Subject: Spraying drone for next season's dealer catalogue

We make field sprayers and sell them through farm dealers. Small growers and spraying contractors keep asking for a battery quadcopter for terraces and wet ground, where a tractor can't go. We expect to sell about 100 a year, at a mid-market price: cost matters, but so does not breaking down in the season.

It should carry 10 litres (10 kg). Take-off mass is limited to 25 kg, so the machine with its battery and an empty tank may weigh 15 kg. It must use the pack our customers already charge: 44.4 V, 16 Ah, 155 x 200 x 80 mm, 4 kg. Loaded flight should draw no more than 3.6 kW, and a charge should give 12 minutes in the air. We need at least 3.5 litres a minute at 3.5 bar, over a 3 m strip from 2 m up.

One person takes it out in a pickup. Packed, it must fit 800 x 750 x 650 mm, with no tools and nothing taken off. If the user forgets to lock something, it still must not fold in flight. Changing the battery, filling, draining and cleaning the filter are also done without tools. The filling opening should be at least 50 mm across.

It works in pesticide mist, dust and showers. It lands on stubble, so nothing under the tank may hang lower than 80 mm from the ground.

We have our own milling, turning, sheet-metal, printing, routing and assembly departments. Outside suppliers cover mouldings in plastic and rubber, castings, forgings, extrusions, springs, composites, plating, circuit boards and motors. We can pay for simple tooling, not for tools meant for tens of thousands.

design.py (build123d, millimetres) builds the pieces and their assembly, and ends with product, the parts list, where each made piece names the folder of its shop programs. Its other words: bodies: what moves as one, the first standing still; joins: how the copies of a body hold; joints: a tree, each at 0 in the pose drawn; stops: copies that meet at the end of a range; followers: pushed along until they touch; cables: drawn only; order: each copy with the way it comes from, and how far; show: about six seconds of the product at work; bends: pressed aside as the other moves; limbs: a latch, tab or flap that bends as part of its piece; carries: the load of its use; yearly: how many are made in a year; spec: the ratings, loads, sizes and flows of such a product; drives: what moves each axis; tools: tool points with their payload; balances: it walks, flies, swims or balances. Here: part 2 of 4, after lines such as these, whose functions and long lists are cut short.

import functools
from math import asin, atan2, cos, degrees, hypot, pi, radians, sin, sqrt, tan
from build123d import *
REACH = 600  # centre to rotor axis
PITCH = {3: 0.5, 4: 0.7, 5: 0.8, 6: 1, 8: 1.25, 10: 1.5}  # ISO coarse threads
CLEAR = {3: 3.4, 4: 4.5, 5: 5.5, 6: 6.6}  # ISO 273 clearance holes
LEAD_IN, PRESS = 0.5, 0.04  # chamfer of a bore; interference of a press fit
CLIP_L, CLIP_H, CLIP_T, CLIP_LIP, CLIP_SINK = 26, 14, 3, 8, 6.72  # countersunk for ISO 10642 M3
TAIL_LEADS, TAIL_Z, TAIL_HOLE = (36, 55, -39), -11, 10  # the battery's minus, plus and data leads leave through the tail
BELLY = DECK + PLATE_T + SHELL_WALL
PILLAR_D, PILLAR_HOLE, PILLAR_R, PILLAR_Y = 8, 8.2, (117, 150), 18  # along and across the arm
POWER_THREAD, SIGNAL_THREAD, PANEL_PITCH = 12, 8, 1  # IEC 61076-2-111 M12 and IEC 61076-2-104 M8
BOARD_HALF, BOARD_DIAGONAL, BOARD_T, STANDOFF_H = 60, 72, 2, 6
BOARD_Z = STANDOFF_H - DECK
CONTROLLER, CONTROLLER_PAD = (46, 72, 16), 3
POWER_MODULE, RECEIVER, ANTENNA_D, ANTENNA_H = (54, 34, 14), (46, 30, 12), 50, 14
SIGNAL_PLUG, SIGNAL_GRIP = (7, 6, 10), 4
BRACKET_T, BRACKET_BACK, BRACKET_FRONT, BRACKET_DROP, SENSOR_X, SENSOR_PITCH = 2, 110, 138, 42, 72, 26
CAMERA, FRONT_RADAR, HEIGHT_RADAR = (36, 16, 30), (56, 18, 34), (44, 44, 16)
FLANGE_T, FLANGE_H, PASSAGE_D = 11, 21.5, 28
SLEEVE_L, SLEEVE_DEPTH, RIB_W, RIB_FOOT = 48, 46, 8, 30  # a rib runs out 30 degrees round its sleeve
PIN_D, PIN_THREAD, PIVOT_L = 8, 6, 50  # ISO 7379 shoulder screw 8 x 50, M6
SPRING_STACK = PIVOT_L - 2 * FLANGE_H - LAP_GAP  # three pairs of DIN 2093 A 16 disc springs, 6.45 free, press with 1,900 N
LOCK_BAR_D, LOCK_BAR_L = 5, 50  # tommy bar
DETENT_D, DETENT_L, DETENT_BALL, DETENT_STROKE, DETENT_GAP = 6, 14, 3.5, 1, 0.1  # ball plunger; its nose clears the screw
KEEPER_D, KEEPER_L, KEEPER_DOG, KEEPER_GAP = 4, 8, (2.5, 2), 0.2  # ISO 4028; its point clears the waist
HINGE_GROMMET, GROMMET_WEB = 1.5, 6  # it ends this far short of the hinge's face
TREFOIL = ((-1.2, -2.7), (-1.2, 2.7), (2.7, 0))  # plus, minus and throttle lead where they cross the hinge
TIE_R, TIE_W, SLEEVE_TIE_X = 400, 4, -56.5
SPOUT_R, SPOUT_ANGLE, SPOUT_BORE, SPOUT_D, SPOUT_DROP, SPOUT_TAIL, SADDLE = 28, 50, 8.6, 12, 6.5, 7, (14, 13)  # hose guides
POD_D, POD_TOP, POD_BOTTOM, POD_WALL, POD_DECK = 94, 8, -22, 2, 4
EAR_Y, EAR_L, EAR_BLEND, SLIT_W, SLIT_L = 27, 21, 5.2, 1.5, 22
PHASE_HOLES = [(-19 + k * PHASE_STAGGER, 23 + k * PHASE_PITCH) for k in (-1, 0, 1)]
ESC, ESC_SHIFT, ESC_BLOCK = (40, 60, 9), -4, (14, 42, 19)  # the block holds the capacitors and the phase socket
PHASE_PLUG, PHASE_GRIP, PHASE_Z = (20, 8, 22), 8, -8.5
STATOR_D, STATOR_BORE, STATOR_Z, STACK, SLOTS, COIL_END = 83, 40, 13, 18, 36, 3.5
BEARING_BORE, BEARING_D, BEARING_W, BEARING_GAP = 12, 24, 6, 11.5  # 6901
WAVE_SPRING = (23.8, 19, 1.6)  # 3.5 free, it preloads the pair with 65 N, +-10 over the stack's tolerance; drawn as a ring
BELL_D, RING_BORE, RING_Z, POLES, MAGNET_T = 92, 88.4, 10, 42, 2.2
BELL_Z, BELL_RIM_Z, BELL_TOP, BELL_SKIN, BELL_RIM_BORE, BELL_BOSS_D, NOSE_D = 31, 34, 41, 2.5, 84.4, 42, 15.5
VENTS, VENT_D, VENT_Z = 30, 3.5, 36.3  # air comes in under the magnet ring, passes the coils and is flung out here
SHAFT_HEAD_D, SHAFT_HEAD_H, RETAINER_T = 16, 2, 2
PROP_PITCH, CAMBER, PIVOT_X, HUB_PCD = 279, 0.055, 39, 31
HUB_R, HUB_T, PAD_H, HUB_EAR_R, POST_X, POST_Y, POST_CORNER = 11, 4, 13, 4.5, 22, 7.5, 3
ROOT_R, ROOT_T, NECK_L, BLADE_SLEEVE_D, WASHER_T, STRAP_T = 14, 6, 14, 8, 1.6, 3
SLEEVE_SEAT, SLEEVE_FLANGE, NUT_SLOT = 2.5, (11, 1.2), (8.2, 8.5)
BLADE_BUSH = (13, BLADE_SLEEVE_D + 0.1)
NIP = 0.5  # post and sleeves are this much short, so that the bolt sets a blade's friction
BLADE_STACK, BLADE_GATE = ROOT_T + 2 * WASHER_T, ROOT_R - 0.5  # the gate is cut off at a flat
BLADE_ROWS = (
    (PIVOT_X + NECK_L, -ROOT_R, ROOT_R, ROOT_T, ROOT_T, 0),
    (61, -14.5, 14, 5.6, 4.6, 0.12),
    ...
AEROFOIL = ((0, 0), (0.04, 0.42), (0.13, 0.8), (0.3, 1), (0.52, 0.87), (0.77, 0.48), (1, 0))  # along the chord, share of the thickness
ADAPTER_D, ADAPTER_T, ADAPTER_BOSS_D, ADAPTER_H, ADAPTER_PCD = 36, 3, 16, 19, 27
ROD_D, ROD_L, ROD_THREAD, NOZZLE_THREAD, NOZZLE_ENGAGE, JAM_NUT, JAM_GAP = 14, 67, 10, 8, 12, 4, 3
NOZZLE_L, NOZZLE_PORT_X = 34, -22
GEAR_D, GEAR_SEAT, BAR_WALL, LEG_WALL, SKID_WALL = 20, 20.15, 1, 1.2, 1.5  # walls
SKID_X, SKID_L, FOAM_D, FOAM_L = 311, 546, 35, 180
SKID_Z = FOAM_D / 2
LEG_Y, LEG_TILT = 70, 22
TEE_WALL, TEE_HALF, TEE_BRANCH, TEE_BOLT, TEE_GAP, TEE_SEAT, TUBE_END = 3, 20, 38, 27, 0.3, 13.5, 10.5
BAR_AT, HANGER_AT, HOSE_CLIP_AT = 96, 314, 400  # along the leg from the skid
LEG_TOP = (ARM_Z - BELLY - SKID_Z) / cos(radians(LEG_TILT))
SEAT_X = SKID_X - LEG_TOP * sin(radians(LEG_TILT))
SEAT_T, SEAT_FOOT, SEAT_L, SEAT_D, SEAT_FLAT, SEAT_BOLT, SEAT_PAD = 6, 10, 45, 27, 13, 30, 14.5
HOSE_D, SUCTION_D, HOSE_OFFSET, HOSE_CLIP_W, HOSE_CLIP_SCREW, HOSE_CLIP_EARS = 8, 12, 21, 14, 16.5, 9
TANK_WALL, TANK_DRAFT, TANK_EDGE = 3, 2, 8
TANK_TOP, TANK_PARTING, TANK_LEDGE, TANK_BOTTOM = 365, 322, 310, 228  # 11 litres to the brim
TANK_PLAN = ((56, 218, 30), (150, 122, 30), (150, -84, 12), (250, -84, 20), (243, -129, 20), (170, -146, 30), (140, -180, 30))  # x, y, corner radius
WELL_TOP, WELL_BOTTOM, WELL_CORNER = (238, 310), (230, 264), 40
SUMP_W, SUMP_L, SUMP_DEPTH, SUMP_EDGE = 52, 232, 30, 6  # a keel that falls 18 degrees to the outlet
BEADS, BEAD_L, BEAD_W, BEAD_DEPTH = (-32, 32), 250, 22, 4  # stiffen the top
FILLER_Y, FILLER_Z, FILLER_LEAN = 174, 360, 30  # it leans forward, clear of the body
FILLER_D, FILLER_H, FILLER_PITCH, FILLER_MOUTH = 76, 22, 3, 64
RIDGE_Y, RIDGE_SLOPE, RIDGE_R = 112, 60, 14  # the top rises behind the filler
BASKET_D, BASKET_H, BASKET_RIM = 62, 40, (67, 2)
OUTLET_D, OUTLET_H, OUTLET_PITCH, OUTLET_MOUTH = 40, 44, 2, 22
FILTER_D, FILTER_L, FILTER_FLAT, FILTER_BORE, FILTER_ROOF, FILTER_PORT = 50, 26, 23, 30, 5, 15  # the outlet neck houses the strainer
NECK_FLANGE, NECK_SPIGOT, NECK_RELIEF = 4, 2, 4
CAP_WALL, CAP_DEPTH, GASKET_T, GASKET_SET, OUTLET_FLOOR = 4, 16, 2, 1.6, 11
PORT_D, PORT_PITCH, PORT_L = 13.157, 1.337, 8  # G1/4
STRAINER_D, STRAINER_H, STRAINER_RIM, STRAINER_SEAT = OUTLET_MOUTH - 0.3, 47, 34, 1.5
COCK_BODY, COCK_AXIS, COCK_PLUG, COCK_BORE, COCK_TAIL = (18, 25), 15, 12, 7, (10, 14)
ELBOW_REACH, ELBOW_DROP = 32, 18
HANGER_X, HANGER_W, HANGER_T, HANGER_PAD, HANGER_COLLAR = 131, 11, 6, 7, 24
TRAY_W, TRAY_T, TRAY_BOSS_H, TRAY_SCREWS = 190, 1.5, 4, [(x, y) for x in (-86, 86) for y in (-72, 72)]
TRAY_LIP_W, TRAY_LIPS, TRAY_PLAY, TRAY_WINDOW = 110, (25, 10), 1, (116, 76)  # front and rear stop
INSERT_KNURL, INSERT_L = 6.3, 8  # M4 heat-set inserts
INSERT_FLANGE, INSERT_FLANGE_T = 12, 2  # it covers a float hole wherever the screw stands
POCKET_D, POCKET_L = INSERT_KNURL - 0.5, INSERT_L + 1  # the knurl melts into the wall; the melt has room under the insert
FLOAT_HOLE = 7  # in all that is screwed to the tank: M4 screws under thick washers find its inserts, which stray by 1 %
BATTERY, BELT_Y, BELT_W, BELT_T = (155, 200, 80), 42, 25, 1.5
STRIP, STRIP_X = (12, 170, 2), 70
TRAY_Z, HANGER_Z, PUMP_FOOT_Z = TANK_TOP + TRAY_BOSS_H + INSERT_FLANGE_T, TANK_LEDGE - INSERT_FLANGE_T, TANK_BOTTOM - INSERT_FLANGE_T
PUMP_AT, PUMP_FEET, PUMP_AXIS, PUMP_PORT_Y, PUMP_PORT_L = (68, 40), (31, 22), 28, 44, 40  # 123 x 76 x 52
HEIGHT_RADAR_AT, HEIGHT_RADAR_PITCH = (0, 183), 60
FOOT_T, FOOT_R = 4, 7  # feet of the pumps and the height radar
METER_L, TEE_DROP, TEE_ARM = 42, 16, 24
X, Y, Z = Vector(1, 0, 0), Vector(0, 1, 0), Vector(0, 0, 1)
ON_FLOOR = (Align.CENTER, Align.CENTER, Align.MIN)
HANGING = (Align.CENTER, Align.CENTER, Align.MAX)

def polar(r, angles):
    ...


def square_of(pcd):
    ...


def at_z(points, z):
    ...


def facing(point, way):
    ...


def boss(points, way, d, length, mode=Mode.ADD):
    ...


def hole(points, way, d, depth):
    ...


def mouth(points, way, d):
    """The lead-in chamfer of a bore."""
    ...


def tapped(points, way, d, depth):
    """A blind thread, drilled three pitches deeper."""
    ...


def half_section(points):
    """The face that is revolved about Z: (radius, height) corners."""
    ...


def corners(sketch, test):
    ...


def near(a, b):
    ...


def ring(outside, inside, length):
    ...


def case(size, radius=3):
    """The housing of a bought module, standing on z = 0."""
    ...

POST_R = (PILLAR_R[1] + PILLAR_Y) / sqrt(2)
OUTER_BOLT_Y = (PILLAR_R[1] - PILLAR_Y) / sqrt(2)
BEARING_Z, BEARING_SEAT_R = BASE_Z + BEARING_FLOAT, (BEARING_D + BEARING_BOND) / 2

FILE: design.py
OUTER_SPACER, INNER_SPACER, OUTER_SPACER_L = (BEARING_D - 0.2, 20.5), (15, BEARING_BORE + 0.1), BEARING_GAP - WAVE_SPRING[2]


def make_outer_spacer():
    return ring(*OUTER_SPACER, OUTER_SPACER_L)


def make_inner_spacer():
    return ring(*INNER_SPACER, BEARING_GAP)


def make_retainer():
    return ring(NOSE_D, CLEAR[5], RETAINER_T)


BELL_PROFILE = ((BEARING_BORE / 2, BELL_Z), (RING_BORE / 2 - 0.33, BELL_Z), (RING_BORE / 2 - 0.03, BELL_Z + 0.3), (RING_BORE / 2 - 0.03, BELL_RIM_Z),
                (BELL_D / 2, BELL_RIM_Z),
                (BELL_D / 2, BELL_TOP - 1.5), (BELL_D / 2 - 1.5, BELL_TOP), (BEARING_BORE / 2, BELL_TOP))
VENT_WAYS = [Vector(x, y) for x, y in polar(1, range(0, 360, 360 // VENTS))]


def make_bell():
    with BuildPart() as part:
        revolve(half_section(BELL_PROFILE), Axis.Z)
        with Locations((0, 0, BELL_Z)):
            add(ring(BELL_RIM_BORE, NOSE_D, BELL_RIM_Z - BELL_Z), mode=Mode.SUBTRACT)
            add(ring(BELL_RIM_BORE, BELL_BOSS_D, BELL_TOP - BELL_SKIN - BELL_Z), mode=Mode.SUBTRACT)
        hole(at_z(square_of(HUB_PCD), BELL_TOP), -Z, 3, BELL_TOP - BELL_RIM_Z)
        for way in VENT_WAYS:
            hole([way * BELL_D / 2 + Z * VENT_Z], -way, VENT_D, 5)
    return part.part


SHAFT_Z, SHAFT_RELIEF = BEARING_Z + 0.6, (11.4, 1.5)  # it ends short, so that the retainer clamps the inner rings
SHAFT_PROFILE = ((0, SHAFT_Z), (BEARING_BORE / 2 - LEAD_IN, SHAFT_Z), (BEARING_BORE / 2, SHAFT_Z + LEAD_IN), (BEARING_BORE / 2, BELL_Z),
                 ((BEARING_BORE + PRESS) / 2, BELL_Z + 0.3),
                 ((BEARING_BORE + PRESS) / 2, BELL_TOP), (SHAFT_HEAD_D / 2 - 0.02, BELL_TOP), (SHAFT_HEAD_D / 2 - 0.02, BELL_TOP + SHAFT_HEAD_H),
                 (0, BELL_TOP + SHAFT_HEAD_H))


def make_rotor_shaft():
    """Ground, and pressed into the bell; its head takes the lift and centres the propeller hub."""
    with BuildPart() as part:
        revolve(half_section(SHAFT_PROFILE), Axis.Z)
        with Locations((0, 0, BELL_TOP - SHAFT_RELIEF[1])):
            add(ring(SHAFT_HEAD_D, *SHAFT_RELIEF), mode=Mode.SUBTRACT)
        tapped([(0, 0, SHAFT_Z)], Z, 5, 10)
    return part.part


# ================= Propeller =================

HUB_POST_H = PAD_H + BLADE_STACK - NIP
PIVOTS = ((PIVOT_X, 0), (-PIVOT_X, 0))
HUB_HOLES, HUB_WINDOW, STRAP_WINDOW = ((-14, 0), (0, 0), (14, 0)), 10, 8


def make_hub():
    with BuildPart() as part:
        with BuildSketch() as plan:
            SlotCenterToCenter(2 * PIVOT_X, 2 * HUB_R)
            with Locations(*square_of(HUB_PCD)):
                Circle(HUB_EAR_R)
            fillet(corners(plan, lambda x, y: near(abs(y), HUB_R) and abs(x) < POST_X), 3.2)
        extrude(amount=HUB_T)
        with BuildSketch():
            SlotCenterToCenter(2 * PIVOT_X, 2 * HUB_R)
            Rectangle(2 * (POST_X - 2), 2 * HUB_R, mode=Mode.SUBTRACT)
            Rectangle(2 * POST_X, 2 * POST_Y)
        extrude(amount=PAD_H)
        fillet(part.edges().filter_by(Axis.Z).filter_by(lambda e: near(abs(e.center().X), POST_X - 2) and near(abs(e.center().Y), POST_Y)), 3.2)
        with BuildSketch():
            RectangleRounded(2 * POST_X, 2 * POST_Y, POST_CORNER)
        extrude(amount=HUB_POST_H)
        hole(at_z(square_of(HUB_PCD), 0), Z, CLEAR[3], HUB_T)
        hole(at_z(PIVOTS, 0), Z, CLEAR[5], PAD_H)
        hole(at_z(PIVOTS, PAD_H), -Z, BLADE_SLEEVE_D, SLEEVE_SEAT)
        with BuildSketch():  # slots keep the M5 lock nuts from turning
            with GridLocations(2 * (PIVOT_X + HUB_R), 0, 2, 1):
                SlotCenterToCenter(2 * (HUB_R + 3), NUT_SLOT[0])
        extrude(amount=NUT_SLOT[1], mode=Mode.SUBTRACT)
        hole([(0, 0, 0)], Z, SHAFT_HEAD_D, SHAFT_HEAD_H + 0.3)
        hole(at_z(HUB_HOLES, 0), Z, HUB_WINDOW, HUB_POST_H)
    return part.part


STRAP_WAIST = 15


def strap_plan():
    with BuildSketch() as plan:
        Rectangle(2 * PIVOT_X, STRAP_WAIST)
        with Locations(*PIVOTS):
            Circle(HUB_R - 1)
        fillet(corners(plan, lambda x, y: near(abs(y), STRAP_WAIST / 2)), 20)
        with Locations(*PIVOTS):
            Circle(BLADE_SLEEVE_D / 2 + 0.1, mode=Mode.SUBTRACT)
        with Locations(*HUB_HOLES):
            Circle(STRAP_WINDOW / 2, mode=Mode.SUBTRACT)
    return plan.sketch


def make_hub_strap():
    with BuildPart() as part:
        extrude(strap_plan(), STRAP_T)
    return part.part


BLADE_SLEEVE_L, BLADE_SLEEVE_R, BLADE_SLEEVE_BORE = STRAP_T + BLADE_STACK + SLEEVE_SEAT - NIP, (BLADE_SLEEVE_D - 0.05) / 2, 5.1
BLADE_SLEEVE_PROFILE = ((BLADE_SLEEVE_BORE / 2, -BLADE_SLEEVE_L), (BLADE_SLEEVE_R - 0.3, -BLADE_SLEEVE_L), (BLADE_SLEEVE_R, 0.3 - BLADE_SLEEVE_L),
                        (BLADE_SLEEVE_R, 0),
                        (SLEEVE_FLANGE[0] / 2, 0), (SLEEVE_FLANGE[0] / 2, SLEEVE_FLANGE[1]), (BLADE_SLEEVE_BORE / 2, SLEEVE_FLANGE[1]))


def make_blade_sleeve():
    """The blade turns on it. Seated in strap and hub, it carries the blade's pull of 1.7 kN at 4,000 rpm; its flange presses on the strap."""
    with BuildPart() as part:
        revolve(half_section(BLADE_SLEEVE_PROFILE), Axis.Z)
    return part.part


def make_blade_bush():
    return ring(*BLADE_BUSH, ROOT_T)


def camber_line(r, trailing, leading, share):
    """The middle of an aerofoil: an arch on its chord, which is set at the pitch angle. Its leading edge is +y."""
    chord, slope = leading - trailing, PROP_PITCH / (2 * pi * r)
    return [(y, share * (y * slope + 4 * CAMBER * chord * u * (1 - u))) for u, _ in AEROFOIL for y in [leading - chord * u]]


def blade_section(r, trailing, leading, thick, edge, share):
    middle = camber_line(r, trailing, leading, share)
    back, face = ([(y, z + side * (edge + (thick - edge) * t) / 2) for (y, z), (_, t) in zip(middle, AEROFOIL)] for side in (1, -1))
    with BuildSketch(Plane.YZ.offset(r - PIVOT_X)) as section:
        with BuildLine():
            Spline(*back)
            Line(back[-1], face[-1])
            Spline(*face[::-1])
            Line(face[0], back[0])
        make_face()
    return section.sketch


@functools.cache
def make_blade_ccw():
    with BuildPart() as part:
        loft([blade_section(*row) for row in BLADE_ROWS])
        with BuildSketch():
            Circle(ROOT_R)
            Rectangle(NECK_L, 2 * ROOT_R, align=(Align.MIN, Align.CENTER))
            Circle(BLADE_BUSH[0] / 2, mode=Mode.SUBTRACT)
            with Locations((-BLADE_GATE, 0)):
                Rectangle(ROOT_R, ROOT_R, align=(Align.MAX, Align.CENTER), mode=Mode.SUBTRACT)
        extrude(amount=ROOT_T / 2, both=True)
    return part.part


def make_blade_cw():
    with BuildPart() as part:
        add(make_blade_ccw())
        mirror(about=Plane.XZ, mode=Mode.REPLACE)
    return part.part


# ================= Nozzle drop =================

ADAPTER_PROFILE = ((ROD_THREAD / 2, 0), (ROD_THREAD / 2, -ADAPTER_H), (ADAPTER_BOSS_D / 2 - 1, -ADAPTER_H), (ADAPTER_BOSS_D / 2, 1 - ADAPTER_H),
                   (ADAPTER_BOSS_D / 2, -ADAPTER_T - 1),
                   (ADAPTER_BOSS_D / 2 + 1, -ADAPTER_T), (ADAPTER_D / 2, -ADAPTER_T), (ADAPTER_D / 2, 0))


def make_nozzle_adapter():
    with BuildPart() as part:
        revolve(half_section(ADAPTER_PROFILE), Axis.Z)
        hole(at_z(square_of(ADAPTER_PCD), 0), -Z, CLEAR[3], ADAPTER_T)
    return part.part


# Top and bottom stud: way, thread, length, diameter and width of the relief
ROD_STUDS = ((1, ROD_THREAD, ADAPTER_H - 1, 7.8, 3), (-1, NOZZLE_THREAD, JAM_GAP + JAM_NUT + NOZZLE_ENGAGE, 6.2, 2.5))


def rod_end(side, d, length):
    """From a shoulder of the rod to the tip of its stud."""
    shoulder, tip, point = ROD_L / 2, ROD_L / 2 + length, 0.7 * PITCH[d]
    end = ((ROD_D / 2, shoulder - LEAD_IN), (ROD_D / 2 - LEAD_IN, shoulder), (d / 2, shoulder), (d / 2, tip - point), (d / 2 - point, tip), (0, tip))
    return [(r, side * z) for r, z in end]


def make_nozzle_rod():
    with BuildPart() as part:
        top, bottom = (rod_end(*stud[:3]) for stud in ROD_STUDS)
        revolve(half_section(bottom[::-1] + top), Axis.Z)
        for side, _, _, *relief in ROD_STUDS:
            with Locations(facing(Z * side * ROD_L / 2, Z * side)):
                add(ring(ROD_D, *relief), mode=Mode.SUBTRACT)
    return part.part


# ================= Landing gear =================

LEG_L = LEG_TOP - SEAT_FOOT - TUBE_END
BAR_L = 2 * (LEG_Y - TUBE_END)
# Cross holes: along the tube, and the side that they enter from
LEG_HOLES = ((TEE_BOLT - TUBE_END, X), (BAR_AT - TUBE_END, X), (HANGER_AT - TUBE_END, Y), (LEG_TOP - SEAT_BOLT - TUBE_END, Y))
BAR_HOLES = ((TEE_BOLT - TUBE_END, X), (BAR_L - TEE_BOLT + TUBE_END, X))
SKID_HOLES = ((SKID_L / 2 - LEG_Y, X), (SKID_L / 2 + LEG_Y, X))


def gear_tube(length, wall, holes):
    with BuildPart() as part:
        add(ring(GEAR_D, GEAR_D - 2 * wall, length))
        for z, side in holes:
            hole([Z * z + side * GEAR_D / 2], -side, CLEAR[4], GEAR_D)
    return part.part


def make_leg():
    return gear_tube(LEG_L, LEG_WALL, LEG_HOLES)


def make_side_bar():
    return gear_tube(BAR_L, BAR_WALL, BAR_HOLES)


def make_skid():
    return gear_tube(SKID_L, SKID_WALL, SKID_HOLES)


def make_skid_sleeve():
    return ring(FOAM_D, GEAR_D, FOAM_L)


TEE_BOLTS = ((0, 0), (0, TEE_BOLT))


def tee_tubes(d, past=0):
    with BuildPart() as tubes:
        boss([(-TEE_HALF - past, 0, 0)], X, d, 2 * (TEE_HALF + past))
        boss([(0, 0, 0)], Y, d, TEE_BRANCH + past)
    return tubes.part


def make_tee_half():
    """Two of these and two bolts clamp a tube's end to the side of another."""
    with BuildPart() as part:
        add(tee_tubes(GEAR_D + 2 * TEE_WALL))
        with Locations(*at_z(TEE_BOLTS, TEE_SEAT)):
            Cone(5.2, 4.6, 3, align=HANGING)
        add(tee_tubes(GEAR_D, 1), mode=Mode.SUBTRACT)
        with BuildSketch(Plane.XY.offset(TEE_GAP)):
            with Locations((0, TEE_BRANCH)):
                Rectangle(2 * TEE_HALF - 0.1, 2 * TEE_BRANCH, align=(Align.CENTER, Align.MAX))
        extrude(amount=GEAR_D, taper=1, mode=Mode.INTERSECT)
        hole(at_z(TEE_BOLTS, 0), Z, CLEAR[4], TEE_SEAT)
    return part.part


SEAT_WAY = Vector(sin(radians(LEG_TILT)), 0, -cos(radians(LEG_TILT)))
SEAT_SCREWS = (((PILLAR_R[0] + PILLAR_Y) / sqrt(2) - SEAT_X, 0), (POST_R - SEAT_X, OUTER_BOLT_Y - LEG_Y), (POST_R - SEAT_X, LEG_Y - OUTER_BOLT_Y))


def make_leg_seat():
    """Bolted through the belly into two socket pillars and an edge post."""
    foot = Plane(origin=SEAT_WAY * SEAT_FOOT, x_dir=Y, z_dir=SEAT_WAY)
    with BuildPart() as part:
        with BuildSketch() as plan:
            (x0, _), (x1, y1) = SEAT_SCREWS[:2]
            Polygon((x0 - 6, -6), (x1 - 3, -y1 - 7), (x1 + 8, -y1 - 7), (18, -SEAT_PAD), (18, SEAT_PAD), (x1 + 8, y1 + 7), (x1 - 3, y1 + 7),
                    (x0 - 6, 6), align=None)
            fillet(plan.vertices(), 5)
        extrude(amount=-SEAT_T)
        with BuildSketch():
            with Locations((3, 0)):
                RectangleRounded(2 * SEAT_PAD + 1, 2 * SEAT_PAD, 6)
        extrude(amount=-SEAT_L / 2)
        split(bisect_by=foot, keep=Keep.BOTTOM)
        with BuildSketch(foot):
            Circle(SEAT_D / 2)
            Rectangle(2 * SEAT_FLAT, SEAT_D, mode=Mode.INTERSECT)
        extrude(amount=SEAT_L - SEAT_FOOT)
        hole([SEAT_WAY * SEAT_FOOT], SEAT_WAY, GEAR_SEAT, SEAT_L)
        mouth([SEAT_WAY * SEAT_L], -SEAT_WAY, GEAR_SEAT)
        hole([SEAT_WAY * SEAT_BOLT + Y * SEAT_FLAT], -Y, CLEAR[4], 2 * SEAT_FLAT)
        hole(at_z(SEAT_SCREWS, 0), -Z, CLEAR[4], SEAT_T)
    return part.part


# A hanger is drawn with z along its leg; INWARD and UPWARD are level and plumb
INWARD, UPWARD = Vector(-cos(radians(LEG_TILT)), 0, sin(radians(LEG_TILT))), Vector(sin(radians(LEG_TILT)), 0, cos(radians(LEG_TILT)))
HANGER_HOLE = INWARD * (SKID_X - HANGER_AT * sin(radians(LEG_TILT)) - HANGER_X) + UPWARD * (HANGER_Z - SKID_Z - HANGER_AT * cos(radians(LEG_TILT)))


def make_tank_hanger():
    """A collar, bolted through a leg, with an arm on which the flange of an insert in the tank's ledge rests."""
    half, tip, heel = HANGER_COLLAR / 2, HANGER_HOLE + INWARD * HANGER_PAD, HANGER_HOLE - INWARD * HANGER_PAD - UPWARD * HANGER_T
    toe, neck = tip - UPWARD * HANGER_T, tip - INWARD * (tip.Z - half) / INWARD.Z
    with BuildPart() as part:
        with BuildSketch(Plane.XZ) as side:
            Polygon(*[(p.X, p.Z) for p in (neck, tip, toe, heel)], (-SEAT_D / 2 - 1, -half), (SEAT_D / 2, -half), (SEAT_D / 2, half), align=None)
            fillet(corners(side, lambda x, z: near(x, neck.X) or near(x, heel.X)), 10)
        extrude(amount=SEAT_FLAT, both=True)
        with BuildSketch() as plan:
            Circle(SEAT_D / 2)
            Rectangle(HANGER_X, HANGER_W, align=(Align.MAX, Align.CENTER))
            fillet(corners(plan, lambda x, y: near(abs(y), HANGER_W / 2) and x > -SEAT_D), 6.5)
        extrude(amount=HANGER_X, both=True, mode=Mode.INTERSECT)
        hole([(0, 0, HANGER_COLLAR / 2)], -Z, GEAR_SEAT, HANGER_COLLAR)
        mouth([(0, 0, -HANGER_COLLAR / 2)], Z, GEAR_SEAT)
        hole([(0, SEAT_FLAT, 0)], -Y, CLEAR[4], 2 * SEAT_FLAT)
        hole([HANGER_HOLE], -UPWARD, FLOAT_HOLE, HANGER_T)
    return part.part


def make_hose_clip():
    """A slit collar on a leg, with an eye that leads the spray hose."""
    with BuildPart() as part:
        with BuildSketch() as outline:
            Circle(GEAR_D / 2 + 3)
            with Locations((HOSE_OFFSET, 0)):
                Circle(HOSE_D / 2 + 2.8)
            Rectangle(HOSE_OFFSET, HOSE_D, align=(Align.MIN, Align.CENTER))
            Rectangle(HOSE_CLIP_SCREW + 4, HOSE_CLIP_EARS, align=(Align.MAX, Align.CENTER))
            Circle(GEAR_D / 2, mode=Mode.SUBTRACT)
            Rectangle(HOSE_OFFSET, SLIT_W, align=(Align.MAX, Align.CENTER), mode=Mode.SUBTRACT)
            with Locations((HOSE_OFFSET, 0)):
                Circle(HOSE_D / 2 + 0.5, mode=Mode.SUBTRACT)
        extrude(amount=HOSE_CLIP_W / 2, both=True)
        hole([(-HOSE_CLIP_SCREW, HOSE_CLIP_EARS / 2, 0)], -Y, CLEAR[3], HOSE_CLIP_EARS)
    return part.part


# ================= Tank =================

HANGER_INSERTS = [(x * HANGER_X, y * LEG_Y) for x in (1, -1) for y in (1, -1)]
PUMP_INSERTS = [(s * (PUMP_AT[0] + x * PUMP_FEET[0]), s * (PUMP_AT[1] + y * PUMP_FEET[1])) for s in (1, -1) for x in (1, -1) for y in (1, -1)]
RADAR_INSERTS = [(HEIGHT_RADAR_AT[0] + s * HEIGHT_RADAR_PITCH / 2, HEIGHT_RADAR_AT[1]) for s in (1, -1)]
INSERTS = [*((p, -Z) for p in at_z(TRAY_SCREWS, TANK_TOP + TRAY_BOSS_H)),
           *((p, Z) for p in at_z(HANGER_INSERTS + RADAR_INSERTS, TANK_LEDGE) + at_z(PUMP_INSERTS, TANK_BOTTOM))]
SUMP_Z = TANK_BOTTOM - SUMP_DEPTH
OUTLET_Z, FILLER = SUMP_Z - OUTLET_H, Plane(origin=(0, FILLER_Y, FILLER_Z), x_dir=X, z_dir=Z.rotate(Axis.X, -FILLER_LEAN))
OPENINGS = ((FILLER.origin, -FILLER.z_dir, FILLER_MOUTH + 2 * NECK_SPIGOT), ((0, 0, SUMP_Z), Z, OUTLET_MOUTH + 2 * NECK_SPIGOT))


def stub(r, high, top, foot):
    """The wall round an insert, with radii at its top and foot."""
    with BuildPart() as part:
        with BuildSketch(Plane.XZ) as section:
            Rectangle(r, high, align=Align.MIN)
            with Locations((0, -1)):
                Rectangle(r + foot + 0.2, 1, align=Align.MIN)
            for height, radius in ((high, top), (0, foot)):
                if radius:
                    fillet(corners(section, lambda x, z: near(x, r) and near(z, height)), radius)
        revolve(axis=Axis.Z)
    return part.part


def tank_side(inset):
    """The tank's upper part, seen from the side: a level top, a ridge, and the slope that carries the filler."""
    rise, fall, end = tan(radians(RIDGE_SLOPE)), tan(radians(FILLER_LEAN)), TANK_PLAN[0][1] + TANK_EDGE
    ridge_y = (FILLER_Z - TANK_TOP + FILLER_Y * fall + RIDGE_Y * rise) / (rise + fall)
    with BuildSketch() as side:
        Polygon((-end, TANK_LEDGE), (end, TANK_LEDGE), (end, FILLER_Z - (end - FILLER_Y) * fall), (ridge_y, FILLER_Z - (ridge_y - FILLER_Y) * fall),
                (RIDGE_Y, TANK_TOP), (-end, TANK_TOP), align=None)
        fillet(corners(side, lambda y, z: near(y, ridge_y) or near(y, RIDGE_Y)), RIDGE_R)
        if inset:
            offset(amount=-inset)
    return side.sketch


def sump(inset):
    """It keeps the outlet covered as the aircraft leans into its flight."""
    end, top, half = SUMP_L / 2 + SUMP_EDGE, TANK_BOTTOM + 3 * SUMP_EDGE, SUMP_W / 2
    rise = SUMP_DEPTH * (end - half) / (SUMP_L / 2 - half)
    with BuildPart() as keel:
        with BuildSketch(Plane.YZ) as side:
            Polygon((half, SUMP_Z), (end, SUMP_Z + rise), (end, top), (-end, top), (-end, SUMP_Z + rise), (-half, SUMP_Z), align=None)
            fillet(corners(side, lambda y, z: near(z, SUMP_Z)), SUMP_DEPTH)
            if inset:
                offset(amount=-inset)
        extrude(amount=SUMP_W, both=True)
        with BuildSketch(Plane.XY.offset(SUMP_Z)):
            Rectangle(SUMP_W - 2 * inset, 2 * SUMP_L)
        extrude(amount=top - SUMP_Z, taper=-TANK_DRAFT, mode=Mode.INTERSECT)
        fillet(keel.faces().filter_by(lambda f: f.normal_at().Z < -0.5).edges().filter_by(lambda e: abs(e.center().X) > 1), SUMP_EDGE - inset)
    return keel.part


@functools.cache
def tank_body(inset):
    """The tank as a closed solid, inset from its outside."""
    with BuildSketch() as plan:
        points = [(x, y, r) for x, y, r in TANK_PLAN] + [(-x, y, r) for x, y, r in TANK_PLAN[::-1]]
        Polygon(*[(x, y) for x, y, _ in points[::-1]], align=None)
        for px, py, radius in points:
            fillet(corners(plan, lambda x, y: near(x, px) and near(y, py)), radius)
        if inset:
            offset(amount=-inset)
    with BuildPart() as body:
        for reach in (TANK_TOP - TANK_PARTING + 30, TANK_LEDGE - TANK_PARTING + inset):
            with BuildSketch(Plane.XY.offset(TANK_PARTING)):
                add(plan.sketch)
            extrude(amount=reach, taper=TANK_DRAFT)
        with BuildSketch(Plane.YZ):
            add(tank_side(inset))
        extrude(amount=REACH, both=True, mode=Mode.INTERSECT)
        top = body.faces().filter_by(lambda f: f.normal_at().Z > 0.1).edges()
        fillet(top.filter_by(lambda e: abs(e.center().X) > 1 or abs(e.center().Y) > FILLER_Y) + body.edges().group_by(Axis.Z)[0], TANK_EDGE - inset)
        for (w, l), z in ((WELL_TOP, TANK_LEDGE + inset), (WELL_BOTTOM, TANK_BOTTOM + inset)):
            with BuildSketch(Plane.XY.offset(z)):
                RectangleRounded(w - 2 * inset, l - 2 * inset, WELL_CORNER - inset)
        loft(ruled=True)
        fillet(body.faces().filter_by(Plane.XY).sort_by(Axis.Z)[1].inner_wires()[0].edges(), 2 + inset)
        fillet(body.edges().group_by(Axis.Z)[0], TANK_EDGE - inset)
        add(sump(inset))
        fillet(body.faces().filter_by(Plane.XY).sort_by(Axis.Z)[1].inner_wires()[0].edges(), 2 + inset)
        with BuildSketch(Plane.XY.offset(TANK_TOP - inset)):
            with Locations(*[(0, y) for y in BEADS]):
                SlotOverall(BEAD_L + inset * 0.8, BEAD_W + inset * 0.8)
        extrude(amount=-BEAD_DEPTH, taper=45, mode=Mode.SUBTRACT)
        with Locations(*at_z(TRAY_SCREWS, TANK_TOP - inset)):
            Cone(16 - inset / 2, 11 - inset / 2, TRAY_BOSS_H, align=ON_FLOOR)
        with Locations(*[facing(Vector(p) + way * inset, way) for p, way in INSERTS]):
            add(stub(POCKET_D / 2 + inset, POCKET_L, inset, inset / 2), mode=Mode.SUBTRACT)
    return body.part


def make_tank():
    with BuildPart() as part:
        add(tank_body(0))
        add(tank_body(TANK_WALL), mode=Mode.SUBTRACT)
        for at, way, d in OPENINGS:
            hole([at], way, d, TANK_WALL)
    return part.part


def neck_profile(d, mouth_d, high, flange_d, flange_h):
    spigot, flange = mouth_d / 2 + NECK_SPIGOT - 0.05, flange_d / 2
    return ((mouth_d / 2, high), (d / 2 - 1.5, high), (d / 2, high - 1.5), (d / 2, flange_h), (flange, flange_h), (flange, 0), (spigot, 0),
            (spigot, -TANK_WALL), (mouth_d / 2, -TANK_WALL))


def tank_neck(d, mouth_d, high, flange_d, flange_h):
    """A threaded fitting, spin-welded into an opening of the tank"""
    with BuildPart() as part:
        revolve(half_section(neck_profile(d, mouth_d, high, flange_d, flange_h)), Axis.Z)
        with Locations((0, 0, flange_h)):
            add(ring(d + 1, d - NECK_RELIEF, NECK_RELIEF), mode=Mode.SUBTRACT)
    return part.part


FILLER_NECK = (FILLER_D, FILLER_MOUTH, FILLER_H, FILLER_D + 2 * NECK_FLANGE, NECK_FLANGE)
OUTLET_NECK = (OUTLET_D, OUTLET_MOUTH, OUTLET_H, FILTER_D, FILTER_L)

def make_filler_neck():
    with BuildPart() as part:
        add(tank_neck(*FILLER_NECK))
        hole([(0, 0, FILLER_H)], -Z, *BASKET_RIM)
    return part.part


def make_outlet_neck():
    """The liquid comes down inside the strainer, passes its mesh and leaves by the side port, so that no hose or lead hangs on the cap.
    The welder stops with the flat toward the nose."""
    with BuildPart() as part:
        add(tank_neck(*OUTLET_NECK))
        hole([(0, 0, OUTLET_H)], -Z, FILTER_BORE, OUTLET_H - FILTER_ROOF)
        mouth([(0, 0, FILTER_ROOF)], -Z, OUTLET_MOUTH)
        with Locations((0, -FILTER_FLAT, 0)):
            Box(FILTER_D, FILTER_D, FILTER_L, align=(Align.CENTER, Align.MAX, Align.MIN), mode=Mode.SUBTRACT)
        hole([(0, -FILTER_FLAT, FILTER_PORT)], Y, PORT_D, FILTER_FLAT)  # G1/4
    return part.part


def cap_profile(d, floor):
    """A screw cap with its mouth up and its floor's inside at z = 0."""
    r = d / 2 + CAP_WALL
    return ((0, -floor), (r - 1.5, -floor), (r, 1.5 - floor), (r, CAP_DEPTH), (d / 2, CAP_DEPTH), (d / 2, 0), (0, 0))


CAP_RELIEF, VALVE_STEM, AIR_HOLE, AIR_HOLES = 5, 3, 2, polar(4, (0, 180))


def make_filler_cap():
    """Air comes in under an umbrella valve as the tank empties."""
    with BuildPart() as part:
        revolve(half_section(cap_profile(FILLER_D, CAP_WALL)), Axis.Z)
        hole([(0, 0, 0)], Z, FILLER_D + 0.6, CAP_RELIEF)
        hole([(0, 0, 0)], -Z, VALVE_STEM, CAP_WALL)
        hole(at_z(AIR_HOLES, 0), -Z, AIR_HOLE, CAP_WALL)
    return part.part


def make_outlet_cap():
    """Dirt settles over its drain cock, ahead of the mesh. With the tank drained, it unscrews by hand and brings the strainer with it."""
    with BuildPart() as part:
        revolve(half_section(cap_profile(OUTLET_D, OUTLET_FLOOR)), Axis.Z)
        hole([(0, 0, 0)], Z, OUTLET_D + 0.6, CAP_RELIEF)
        hole([(0, 0, 0)], -Z, STRAINER_RIM, STRAINER_SEAT)
        hole([(0, 0, 0)], -Z, PORT_D, OUTLET_FLOOR)  # G1/4
    return part.part


def make_filler_gasket():
    return ring(FILLER_D, FILLER_MOUTH, GASKET_T)


def make_outlet_gasket():
    return ring(OUTLET_D, FILTER_BORE - 1, GASKET_T)


TRAY_END = (BATTERY[1] + TRAY_PLAY) / 2 + TRAY_T  # the lips' outer faces


def tray_plan():
    """The tray's floor, between its two bends."""
    with BuildSketch() as plan:
        RectangleRounded(TRAY_W, 2 * (TRAY_END - 4 * TRAY_T), 8)
        Rectangle(TRAY_LIP_W, 2 * (TRAY_END - 2 * TRAY_T))
        with GridLocations(BATTERY[0] + 4, 2 * BELT_Y, 2, 2):
            SlotOverall(BELT_W + 6, 5, rotation=90, mode=Mode.SUBTRACT)
        with GridLocations(0, 2 * BELT_Y + 4, 1, 2):
            RectangleRounded(*TRAY_WINDOW, 12, mode=Mode.SUBTRACT)
        with Locations(*TRAY_SCREWS):
            Circle(FLOAT_HOLE / 2, mode=Mode.SUBTRACT)
    return plan.sketch


def make_battery_tray():
    """The battery is pushed against the tall lip, and drops in ahead of the low one."""
    with BuildPart() as part:
        extrude(tray_plan(), TRAY_T)
        for s, high in zip((1, -1), TRAY_LIPS):
            outer, inner, root = s * TRAY_END, s * (TRAY_END - TRAY_T), s * (TRAY_END - 3 * TRAY_T)
            with BuildSketch(Plane.YZ) as lip:
                Polygon(*((root, 0), (outer, 0), (outer, high), (inner, high), (inner, TRAY_T), (root, TRAY_T))[::s], align=None)
                fillet(corners(lip, lambda y, z: near(y, outer) and near(z, 0)), 2 * TRAY_T)
                fillet(corners(lip, lambda y, z: near(y, inner) and near(z, TRAY_T)), TRAY_T)
            extrude(amount=TRAY_LIP_W / 2, both=True)
    return part.part


def make_battery_strip():
    """The belts press the battery onto two of these, so that it can't slide."""
    with BuildPart() as part:
        with BuildSketch():
            RectangleRounded(*STRIP[:2], 3)
        extrude(amount=STRIP[2])
    return part.part


# ================= Bought parts =================

def hex_socket(z, across, depth):
    with BuildSketch(Plane.XY.offset(z)) as key:
        RegularPolygon(across / 2, 6, major_radius=False)
    extrude(key.sketch, -depth, mode=Mode.SUBTRACT)


def shank(d, length):
    return [(0, -length), (0.38 * d, -length), (d / 2, 0.12 * d - length), (d / 2, 0)]


def make_cap_screw(d, length):
    head, key = {3: (5.5, 2.5), 4: (7, 3)}[d]
    with BuildPart() as part:
        revolve(half_section(shank(d, length) + [(head / 2, 0), (head / 2, 0.9 * d), (0.45 * head, d), (0, d)]), Axis.Z)
        hex_socket(d, key, 0.55 * d)
    return part.part


def make_button_screw(d, length):
    head, high, key = 1.9 * d, 0.55 * d, {3: 2, 4: 2.5, 5: 3}[d]
    with BuildPart() as part:
        revolve(half_section(shank(d, length) + [(head / 2, 0), (head / 2, 0.15 * high), (0.455 * head, 0.4 * high), (0.21 * head, high), (0, high)]),
                Axis.Z)
        hex_socket(high, key, 0.6 * high)
    return part.part


def make_countersunk_screw(length):
    """M3."""
    high = (CLIP_SINK - 3) / 2
    with BuildPart() as part:
        revolve(half_section(shank(3, length)[:-1] + [(1.5, -high), (CLIP_SINK / 2, 0), (0, 0)]), Axis.Z)
        hex_socket(0, 2, 1.1)
    return part.part


def make_keeper():
    """A set screw with a dog point."""
    with BuildPart() as part:
        boss([(0, 0, 0)], -Z, KEEPER_D, KEEPER_L - KEEPER_DOG[1])
        boss([(0, 0, 0)], -Z, KEEPER_DOG[0], KEEPER_L)
        hex_socket(0, 2, 2.5)
    return part.part


def make_detent():
    """The body of a ball plunger, its nose on z = 0."""
    with BuildPart() as part:
        boss([(0, 0, 0)], Z, DETENT_D, DETENT_L)
        hole([(0, 0, 0)], Z, DETENT_BALL + 0.06, DETENT_BALL + DETENT_STROKE)
        hex_socket(DETENT_L, 3, 3)
    return part.part


def make_detent_ball():
    with BuildPart() as part:
        Sphere(DETENT_BALL / 2)
    return part.part


def make_dowel(d, length):
    with BuildPart() as part:
        boss([(0, 0, 0)], Z, d, length)
        chamfer(part.edges().filter_by(GeomType.CIRCLE), 0.1 * d)
    return part.part


def make_lock_bar():
    """A grooved pin. The ridges on its middle third, 5.25 across as sold, are drawn as a tight band"""
    with BuildPart() as part:
        add(make_dowel(LOCK_BAR_D, LOCK_BAR_L))
        boss([(0, 0, LOCK_BAR_L / 3)], Z, LOCK_BAR_D + PRESS, LOCK_BAR_L / 3)
    return part.part


def make_lock_nut(d):
    flats, hexagon, high = {3: (5.5, 2.4, 4), 4: (7, 3.2, 5), 5: (8, 4.7, 6.2), 6: (10, 5.2, 7)}[d]
    with BuildPart() as part:
        with BuildSketch():
            RegularPolygon(flats / 2, 6, major_radius=False)
        extrude(amount=hexagon)
        with Locations((0, 0, hexagon)):
            Cone(0.47 * flats, 0.4 * flats, high - hexagon, align=ON_FLOOR)
        hole([(0, 0, 0)], Z, d, high)
    return part.part


def make_thin_nut(d, flats, high):
    with BuildPart() as part:
        with BuildSketch():
            RegularPolygon(flats / 2, 6, major_radius=False)
            Circle(d / 2, mode=Mode.SUBTRACT)
        extrude(amount=high)
    return part.part


PIVOT_THREAD_L = 11
DISC_SPRINGS, PIVOT_WASHER = (16, 8.2, SPRING_STACK), (12, 6.4, 1.6)  # the six springs are drawn as one ring
BELLY_WASHER, FLOAT_WASHER, BOARD_WASHER = (12, 4.3, 1), (12, 4.3, 1.6), (9, 3.2, 0.8)


def make_pivot_screw():
    with BuildPart() as part:
        boss([(0, 0, 0)], Z, 13, 5.5)
        chamfer(part.edges().sort_by(Axis.Z)[-1], LEAD_IN)
        boss([(0, 0, 0)], -Z, PIN_D - 0.04, PIVOT_L)
        boss([(0, 0, 0)], -Z, PIN_THREAD, PIVOT_L + PIVOT_THREAD_L)
        hex_socket(5.5, 4, 3.3)
    return part.part


def make_flanged_insert():
    """Melted in until its flange stands on the tank. Hanger, tray, pump or radar is clamped to the flange: the screw's force stays in the
    metal. It is drawn to its pilot; the two opposed knurls, which lie 0.25 deep in the pocket's wall, aren't"""
    with BuildPart() as part:
        boss([(0, 0, 0)], -Z, POCKET_D, INSERT_L)
        hole([(0, 0, 0)], -Z, 4, INSERT_L)
        add(ring(INSERT_FLANGE, 4, INSERT_FLANGE_T))
    return part.part


def make_grommet(lead_d, hole_d, grip, lip, leads=((0, 0),)):
    groove = hole_d / 2
    with BuildPart() as part:
        revolve(half_section([(0, -lip), (groove, -lip), (groove + 2 * lip / 3, 0), (groove, 0), (groove, grip), (groove + 2 * lip / 3, grip),
                              (groove, grip + lip), (0, grip + lip)]), Axis.Z)
        hole(at_z(leads, -lip), Z, lead_d, grip + 2 * lip)
    return part.part


# 8, 12 and 16 AWG, a jacketed 16 AWG pair, a jacketed signal lead, a ribbon, and the corrugated conduit at the hinges
BATTERY_LEAD, ARM_LEAD, SMALL_LEAD, PUMP_LEAD, SIGNAL_LEAD, RIBBON, CONDUIT = 6, 4.5, 2.5, 6.5, 3, 1.2, 13


def make_hinge_grommet():
    """Shuts the passage of the fixed hinge half and grips the three leads; its lip catches behind the sleeve's floor. It is slit to go round them."""
    r, floor, face = PASSAGE_D / 2 + 0.2, SLEEVE_DEPTH - SLEEVE_L - FLANGE_T, -HINGE_GROMMET
    with BuildPart() as part:
        with BuildSketch():
            Polygon((face - GROMMET_WEB, 0), (face, 0), (face, r - 1), (face - 1, r), (floor, r), (floor, r + 1), (floor - 2, r - 1),
                    (floor - 2, r - 3), (face - GROMMET_WEB, r - 3), align=None)
        revolve(axis=Axis.X)
        for (y, z), d in zip(TREFOIL, (ARM_LEAD, ARM_LEAD, SIGNAL_LEAD)):
            hole([(face, y, z)], -X, d, GROMMET_WEB)
    return part.part


PANEL_FLANGE, PANEL_STUB, PANEL_NOSE, PANEL_ENGAGE = 3, 13, 6, 7
PANEL_FLATS, PLUG_BODY = {POWER_THREAD: 17, SIGNAL_THREAD: 12}, {POWER_THREAD: (15, 38), SIGNAL_THREAD: (10, 26)}
PLUG_SEAT = BELLY + PANEL_FLANGE + PANEL_NOSE  # under the arm axes


def make_panel_socket(d):
    """Its flange, with an O-ring, lies under z = 0; its contacts are female."""
    with BuildPart() as part:
        boss([(0, 0, 0)], Z, d, PANEL_STUB)
        with BuildSketch():
            RegularPolygon(PANEL_FLATS[d] / 2, 6, major_radius=False)
        extrude(amount=-PANEL_FLANGE)
        boss([(0, 0, -PANEL_FLANGE)], -Z, PLUG_BODY[d][0], PANEL_NOSE)
        hole([(0, 0, -PANEL_FLANGE - PANEL_NOSE)], Z, d, PANEL_ENGAGE + 1)
    return part.part


def make_cable_plug(d):
    """Moulded onto one jacketed cable, and keyed inside; its coupling screw goes into the socket."""
    with BuildPart() as part:
        boss([(0, 0, 0)], -Z, *PLUG_BODY[d])
        chamfer(part.edges().sort_by(Axis.Z)[0], 1.5)
        boss([(0, 0, 0)], Z, d, PANEL_ENGAGE)
    return part.part


def port(at, way, across):
    """The floor of a socket in the flight controller."""
    return Location(Plane(origin=Vector(at) - way * SIGNAL_GRIP, x_dir=across, z_dir=way))


BOARD_TOP = BOARD_Z + BOARD_T
CONTROLLER_Z = BOARD_TOP + CONTROLLER_PAD
# Heights from the arm axes
FLANK_PORTS = [port((s * CONTROLLER[0] / 2, -s * y, 0), s * X, Y) for s in (1, -1) for y in (10.5, 19)]  # pump and sensor of each side
NOSE_PORTS = [port((x, CONTROLLER[1] / 2, 0), Y, X) for x in (7.5, 16)]  # camera, obstacle radar
DATA_PORT = port((-16, -CONTROLLER[1] / 2, 0), -Y, X)
# Receiver, power module, antenna, throttle ribbon
TOP_PORTS = [port((x, y, CONTROLLER_Z + CONTROLLER[2]), Z, X) for x, y in ((-12, -12), (12, -12), (0, 2), (0, 28))]
CONTROLLER_PORTS = [*FLANK_PORTS, *NOSE_PORTS, DATA_PORT, *TOP_PORTS]


def make_flight_controller():
    with BuildPart() as part:
        add(case(CONTROLLER))
        with Locations(*[Pos(0, 0, -CONTROLLER_Z) * place for place in CONTROLLER_PORTS]):
            add(make_keyed_plug(SIGNAL_PLUG[0] - PRESS, SIGNAL_PLUG[1] - PRESS, SIGNAL_GRIP), mode=Mode.SUBTRACT)
    return part.part


def make_vent_valve():
    """An umbrella on z = 0, with a bead on its stem."""
    stem = VALVE_STEM / 2
    with BuildPart() as part:
        revolve(half_section([(0, 1.8), (2.5, 1.6), (6.5, 0.4), (6.5, 0), (stem, 0), (stem, -CAP_WALL), (stem + 0.6, -CAP_WALL),
                              (stem - 0.5, -CAP_WALL - 2), (0, -CAP_WALL - 2)]), Axis.Z)
    return part.part


def make_keyed_plug(width, thick, high):
    """A mated pair of XT plugs: one end is bevelled, so that it fits one way only."""
    with BuildPart() as part:
        with BuildSketch() as outline:
            Rectangle(width, thick)
            chamfer(corners(outline, lambda x, y: x < 0), thick / 3)
        extrude(amount=high)
    return part.part


def make_antenna():
    with BuildPart() as part:
        boss([(0, 0, 0)], Z, ANTENNA_D, ANTENNA_H)
        fillet(part.edges().sort_by(Axis.Z)[-1], 6)
    return part.part


SENSOR_HOLES, SENSOR_THREAD = ((-SENSOR_PITCH / 2, 0, 0), (SENSOR_PITCH / 2, 0, 0)), 7


def make_camera():
    with BuildPart() as part:
        add(case((CAMERA[0], CAMERA[2], CAMERA[1])))
        boss([(0, 0, CAMERA[1])], Z, 15, 10)
        hole([(0, 0, CAMERA[1] + 10)], -Z, 11, 1.5)
        hole(SENSOR_HOLES, Z, 3, SENSOR_THREAD)
    return part.part


def make_front_radar():
    with BuildPart() as part:
        add(case((FRONT_RADAR[0], FRONT_RADAR[2], FRONT_RADAR[1]), 5))
        hole(SENSOR_HOLES, Z, 3, SENSOR_THREAD)
    return part.part


def make_height_radar():
    """Ordered with float holes in its ears."""
    with BuildPart() as part:
        add(case(HEIGHT_RADAR, 5))
        with BuildSketch():
            SlotCenterToCenter(HEIGHT_RADAR_PITCH, 2 * FOOT_R)
        extrude(amount=FOOT_T)
        hole([(s * HEIGHT_RADAR_PITCH / 2, 0, 0) for s in (1, -1)], Z, FLOAT_HOLE, FOOT_T)
    return part.part


PHASE_SOCKET = Location(Plane(origin=(ESC_BLOCK[0] - ESC[0] / 2 - PHASE_GRIP, -PHASE_HOLES[1][1], PHASE_Z), x_dir=Y, z_dir=X))


def make_speed_controller():
    """The motor's flying leads are plugged into its keyed socket by hand, with the cover held 60 mm clear of the pod."""
    with BuildPart() as part:
        with Locations((0, ESC_SHIFT, 0)):
            add(case(ESC, 5))
        with Locations(((ESC_BLOCK[0] - ESC[0]) / 2, ESC_SHIFT + (ESC_BLOCK[1] - ESC[1]) / 2, 0)):
            add(case(ESC_BLOCK, 1.5))
        hole(at_z(square_of(ADAPTER_PCD), 0), Z, 3, 6.5)
        with Locations(Pos(0, 0, -POD_BOTTOM) * PHASE_SOCKET):
            add(make_keyed_plug(PHASE_PLUG[0] - PRESS, PHASE_PLUG[1] - PRESS, PHASE_GRIP), mode=Mode.SUBTRACT)
    return part.part


def make_stator():
    with BuildPart() as part:
        with BuildSketch(Plane.XY.offset(STATOR_Z)):
            Circle(STATOR_D / 2)
            Circle(STATOR_BORE / 2, mode=Mode.SUBTRACT)
            with PolarLocations(STATOR_D / 2, SLOTS, start_angle=180 / SLOTS):
                Rectangle(29, 1.2, mode=Mode.SUBTRACT)
        extrude(amount=STACK)
        with BuildSketch(Plane.XY.offset(STATOR_Z - COIL_END)):
            with PolarLocations(33.5, SLOTS):
                Trapezoid(5.5, 12, 87, rotation=90)
        extrude(amount=STACK + 2 * COIL_END)
    return part.part


def make_magnet_ring():
    with BuildPart() as part:
        with Locations((0, 0, RING_Z)):
            add(ring(BELL_D, RING_BORE, BELL_RIM_Z - RING_Z))
        with BuildSketch(Plane.XY.offset(STATOR_Z)):
            with PolarLocations(RING_BORE / 2 - MAGNET_T, POLES):
                Rectangle(MAGNET_T + 0.3, 5.2, align=(Align.MIN, Align.CENTER))
        extrude(amount=STACK - 0.2)
    return part.part


def make_bearing_outer():
    with BuildPart() as part:
        add(ring(BEARING_D, 16.3, BEARING_W))
        chamfer(part.edges().filter_by(GeomType.CIRCLE).group_by(SortBy.RADIUS)[-1], 0.3)
    return part.part


def make_bearing_inner():
    return ring(15.8, BEARING_BORE, BEARING_W)


def make_nozzle_body():
    """Brass thread and push-in inlet on top, anti-drip valve at the side."""
    with BuildPart() as part:
        boss([(0, 0, 0)], -Z, 20, NOZZLE_L)
        boss([(0, 0, -22)], -X, 13, -NOZZLE_PORT_X)
        boss([(NOZZLE_PORT_X, 0, 0)], -Z, 15, 29)
        boss([(0, 0, -18)], X, 16, 14)
        boss([(14, 0, -18)], X, 25, 11)
        hole([(0, 0, 0)], -Z, NOZZLE_THREAD, NOZZLE_ENGAGE + 2)
        hole([(NOZZLE_PORT_X, 0, 0)], -Z, HOSE_D, 14)
        hole([(NOZZLE_PORT_X, 0, 0)], -Z, 5, 24.5)
        hole([(0, 0, -22)], -X, 4, -NOZZLE_PORT_X)
        hole([(0, 0, -19)], -Z, 5, NOZZLE_L)
    return part.part


def make_nozzle_tip():
    with BuildPart() as part:
        revolve(half_section([(2.5, 0), (12, 0), (12, -9), (6, -10), (4.5, -15), (0.6, -15), (0.6, -13), (2.5, -11)]), Axis.Z)
        with Locations((0, 16, -4.5), (0, -16, -4.5)):
            Box(3, 9, 9)
    return part.part


def make_cable_tie(d):
    """Round an arm of diameter d, and the hose guide under it."""
    low = -d / 2 - SPOUT_DROP

    def hull(grow):
        big, small = d / 2 + grow, SPOUT_D / 2 + grow
        lean = asin((big - small) / -low)
        a, b = (big * cos(lean), -big * sin(lean)), (small * cos(lean), low - small * sin(lean))
        with BuildSketch(Plane.YZ) as outline:
            with BuildLine():
                ThreePointArc(a, (0, big), (-a[0], a[1]))
                Line((-a[0], a[1]), (-b[0], b[1]))
                ThreePointArc((-b[0], b[1]), (0, low - small), b)
                Line(b, a)
            make_face()
        return outline.sketch
    with BuildPart() as part:
        extrude(hull(1), TIE_W / 2, both=True)
        extrude(hull(0), TIE_W / 2, both=True, mode=Mode.SUBTRACT)
    return part.part


PUMP_CAN, PUMP_CASE, METER_W = (-61, -33), 47, 22


def make_pump():
    """Feet on z = 0, hanging: stator, crankcase, valve head and two 12 mm ports. Ordered with float holes in its feet."""
    with BuildPart() as part:
        with BuildSketch():
            RectangleRounded(2 * (PUMP_FEET[0] + FOOT_R), 2 * (PUMP_FEET[1] + FOOT_R), FOOT_R)
        extrude(amount=-FOOT_T)
        with BuildSketch(Plane.XZ.offset(-PUMP_CAN[1] - 1)):
            with Locations((0, -PUMP_AXIS + 0.5)):
                RectangleRounded(PUMP_CASE, 49, 14)
        extrude(amount=PUMP_CAN[1] - 23)
        with BuildSketch(Plane.XZ.offset(-24)):
            with Locations((0, -PUMP_AXIS)):
                RectangleRounded(44, 44, 6)
        extrude(amount=-38)
        boss([(0, PUMP_CAN[1] + 1, -PUMP_AXIS)], -Y, 39, 22)
        boss([(0, PUMP_CAN[1] + 1, -PUMP_AXIS)], -Y, 8, 28)
        boss([(-PUMP_PORT_L, PUMP_PORT_Y, -PUMP_AXIS)], X, SUCTION_D, 2 * PUMP_PORT_L)
        boss([(-PUMP_PORT_L, PUMP_PORT_Y, -PUMP_AXIS)], X, 19, 20)
        hole([(-PUMP_PORT_L, PUMP_PORT_Y, -PUMP_AXIS)], X, SUCTION_D, PUSH_IN)
        hole([(-PUMP_PORT_L, PUMP_PORT_Y, -PUMP_AXIS)], X, 8, 2 * PUMP_PORT_L)
        hole([(x * PUMP_FEET[0], y * PUMP_FEET[1], 0) for x in (1, -1) for y in (1, -1)], -Z, FLOAT_HOLE, FOOT_T)
    return part.part


def make_pump_rotor():
    with BuildPart() as part:
        boss([(0, PUMP_CAN[0], -PUMP_AXIS)], Y, 46, PUMP_CAN[1] - PUMP_CAN[0])
        chamfer(part.edges().sort_by(Axis.Y)[0], 2)
        hole([(0, PUMP_CAN[1], -PUMP_AXIS)], -Y, 40, 22)
        hole([(0, PUMP_CAN[0], -PUMP_AXIS)], Y, 8.06, 10)
    return part.part


SPLITTER_L, SPLITTER_Y = 26, 7


def make_hose_splitter():
    """Push-in Y: one 12 mm socket on the pump's port, two 8 mm sockets."""
    with BuildPart() as part:
        boss([(-12, 0, 0)], X, 20, 20)
        with BuildSketch(Plane.YZ.offset(4)):
            SlotCenterToCenter(2 * SPLITTER_Y, 14)
        extrude(amount=SPLITTER_L - 4)
        hole([(0, 0, 0)], -X, SUCTION_D, 12)
        hole([(0, 0, 0)], X, 9, 12)
        hole([(7, s * SPLITTER_Y, 0) for s in (1, -1)], X, HOSE_D, SPLITTER_L)
    return part.part


def port_stub():
    boss([(0, 0, 0)], Z, PORT_D, PORT_L)
    with BuildSketch() as nut:
        RegularPolygon(10, 6, major_radius=False)
    extrude(nut.sketch, -6)


def make_flow_meter():
    with BuildPart() as part:
        port_stub()
        boss([(0, 0, 0)], -Z, 19, METER_L)
        boss([(-METER_W / 2, 0, -METER_L / 2 - 2)], X, 30, METER_W)
        hole([(0, 0, PORT_L)], -Z, 9, METER_L + PORT_L)
        hole([(0, 0, -METER_L)], Z, PORT_D, PORT_L + 2)
    return part.part


def make_branch_tee():
    with BuildPart() as part:
        port_stub()
        boss([(0, 0, 0)], -Z, 16, TEE_DROP)
        boss([(-TEE_ARM, 0, -TEE_DROP)], X, 19, 2 * TEE_ARM)
        hole([(0, 0, PORT_L)], -Z, 9, TEE_DROP + PORT_L)
        hole([(-TEE_ARM, 0, -TEE_DROP)], X, SUCTION_D, 2 * TEE_ARM)
    return part.part


def make_outlet_elbow():
    """Its stub points to +z, its socket to +y."""
    with BuildPart() as part:
        port_stub()
        boss([(0, 0, 0)], -Z, 15, ELBOW_REACH)
        boss([(0, -9.5, -ELBOW_REACH)], Y, 19, ELBOW_DROP + 9.5)
        hole([(0, 0, PORT_L)], -Z, 9, ELBOW_REACH + PORT_L)
        hole([(0, ELBOW_DROP, -ELBOW_REACH)], -Y, 10, ELBOW_DROP + 5)
        hole([(0, ELBOW_DROP, -ELBOW_REACH)], -Y, PORT_D, PORT_L + 2)
    return part.part


def make_drain_cock():
    with BuildPart() as part:
        port_stub()
        boss([(0, 0, 0)], -Z, *COCK_BODY)
        boss([(0, 0, -COCK_BODY[1])], -Z, *COCK_TAIL)
        boss([(0, 10, -COCK_AXIS)], -Y, COCK_PLUG + 4, 20)
        hole([(0, 0, PORT_L)], -Z, COCK_BORE, PORT_L + COCK_BODY[1] + COCK_TAIL[1])
        hole([(0, 7, -COCK_AXIS)], -Y, COCK_PLUG + 0.06, 17)
    return part.part


def make_drain_handle():
    """The cock's plug, shut, with its wings across the flow."""
    with BuildPart() as part:
        boss([(0, 6.9, -COCK_AXIS)], -Y, COCK_PLUG, 19)
        with BuildSketch(Plane.XZ.offset(11)):
            with Locations((0, -COCK_AXIS)):
                SlotOverall(28, 5)
        extrude(amount=8)
        hole([(-COCK_PLUG, 0, -COCK_AXIS)], X, COCK_BORE, 2 * COCK_PLUG)
    return part.part


CAP_Z, ELBOW_Z, METER_Y = OUTLET_Z - GASKET_SET, SUMP_Z - FILTER_PORT, FILTER_FLAT + ELBOW_REACH
METER_Z = ELBOW_Z - ELBOW_DROP
PUMP_Z, TEE_Z, PORT_Y, PUSH_IN = PUMP_FOOT_Z - PUMP_AXIS, METER_Z - METER_L - TEE_DROP, PUMP_AT[1] + PUMP_PORT_Y, 14


def suction_hose(tee_y):
    """A half turn from the tee to a pump; both ends push in the same way."""
    turn = -TEE_ARM - 4 * SUCTION_D
    with BuildPart() as part:
        with BuildLine() as path:
            FilletPolyline((PUSH_IN - TEE_ARM, tee_y, TEE_Z), (turn, tee_y, TEE_Z), (turn, PORT_Y, PUMP_Z),
                           (PUMP_AT[0] - PUMP_PORT_L + PUSH_IN, PORT_Y, PUMP_Z), radius=3.5 * SUCTION_D)
        with BuildSketch(Plane(origin=(PUSH_IN - TEE_ARM, tee_y, TEE_Z), z_dir=-X)):
            Circle(SUCTION_D / 2)
            Circle(SUCTION_D / 2 - 1.5, mode=Mode.SUBTRACT)
        sweep(path=path.wire())
    return part.part


def make_suction_hose():
    return suction_hose(METER_Y)


def make_long_suction_hose():
    return suction_hose(-METER_Y)


def mesh_windows(d, z, high):
    """Four windows in a strainer's frame; the mesh over them isn't drawn"""
    with Locations((0, 0, z)):
        with PolarLocations(d / 2, 4):
            Box(d / 2, 0.55 * d, high, mode=Mode.SUBTRACT)


def make_strainer():
    """A tube, open at both ends and covered with 50 mesh (0.3 mm), as the nozzle tips ask. Its top fits the neck's inlet closer than that."""
    with BuildPart() as part:
        boss([(0, 0, 0)], Z, STRAINER_D, STRAINER_H)
        boss([(0, 0, 0)], Z, STRAINER_RIM - 0.4, STRAINER_SEAT)  # held down by the gasket and the neck
        hole([(0, 0, 0)], Z, STRAINER_D - 3, STRAINER_H)
        mesh_windows(STRAINER_D, STRAINER_H / 2 - 1, STRAINER_H - 12)
    return part.part


def make_filler_basket():
    """It hangs by its rim in the filler's mouth, and lifts out to be rinsed."""
    with BuildPart() as part:
        boss([(0, 0, 0)], -Z, BASKET_D, BASKET_H)
        boss([(0, 0, 0)], Z, BASKET_RIM[0] - 0.4, BASKET_RIM[1] - 0.2)
        hole([(0, 0, 1.5 - BASKET_H)], Z, BASKET_D - 3, BASKET_H + BASKET_RIM[1])
        mesh_windows(BASKET_D, -BASKET_H / 2, BASKET_H - 8)
    return part.part


PLUG_SIZE, PLUG_GRIP, DATA_X, DATA_SIZE = (33, 17), 8, TAIL_LEADS[2], (16, 10)
HANDLE, HANDLE_BAR, HANDLE_Z = (104, 34, 12), 8, 58
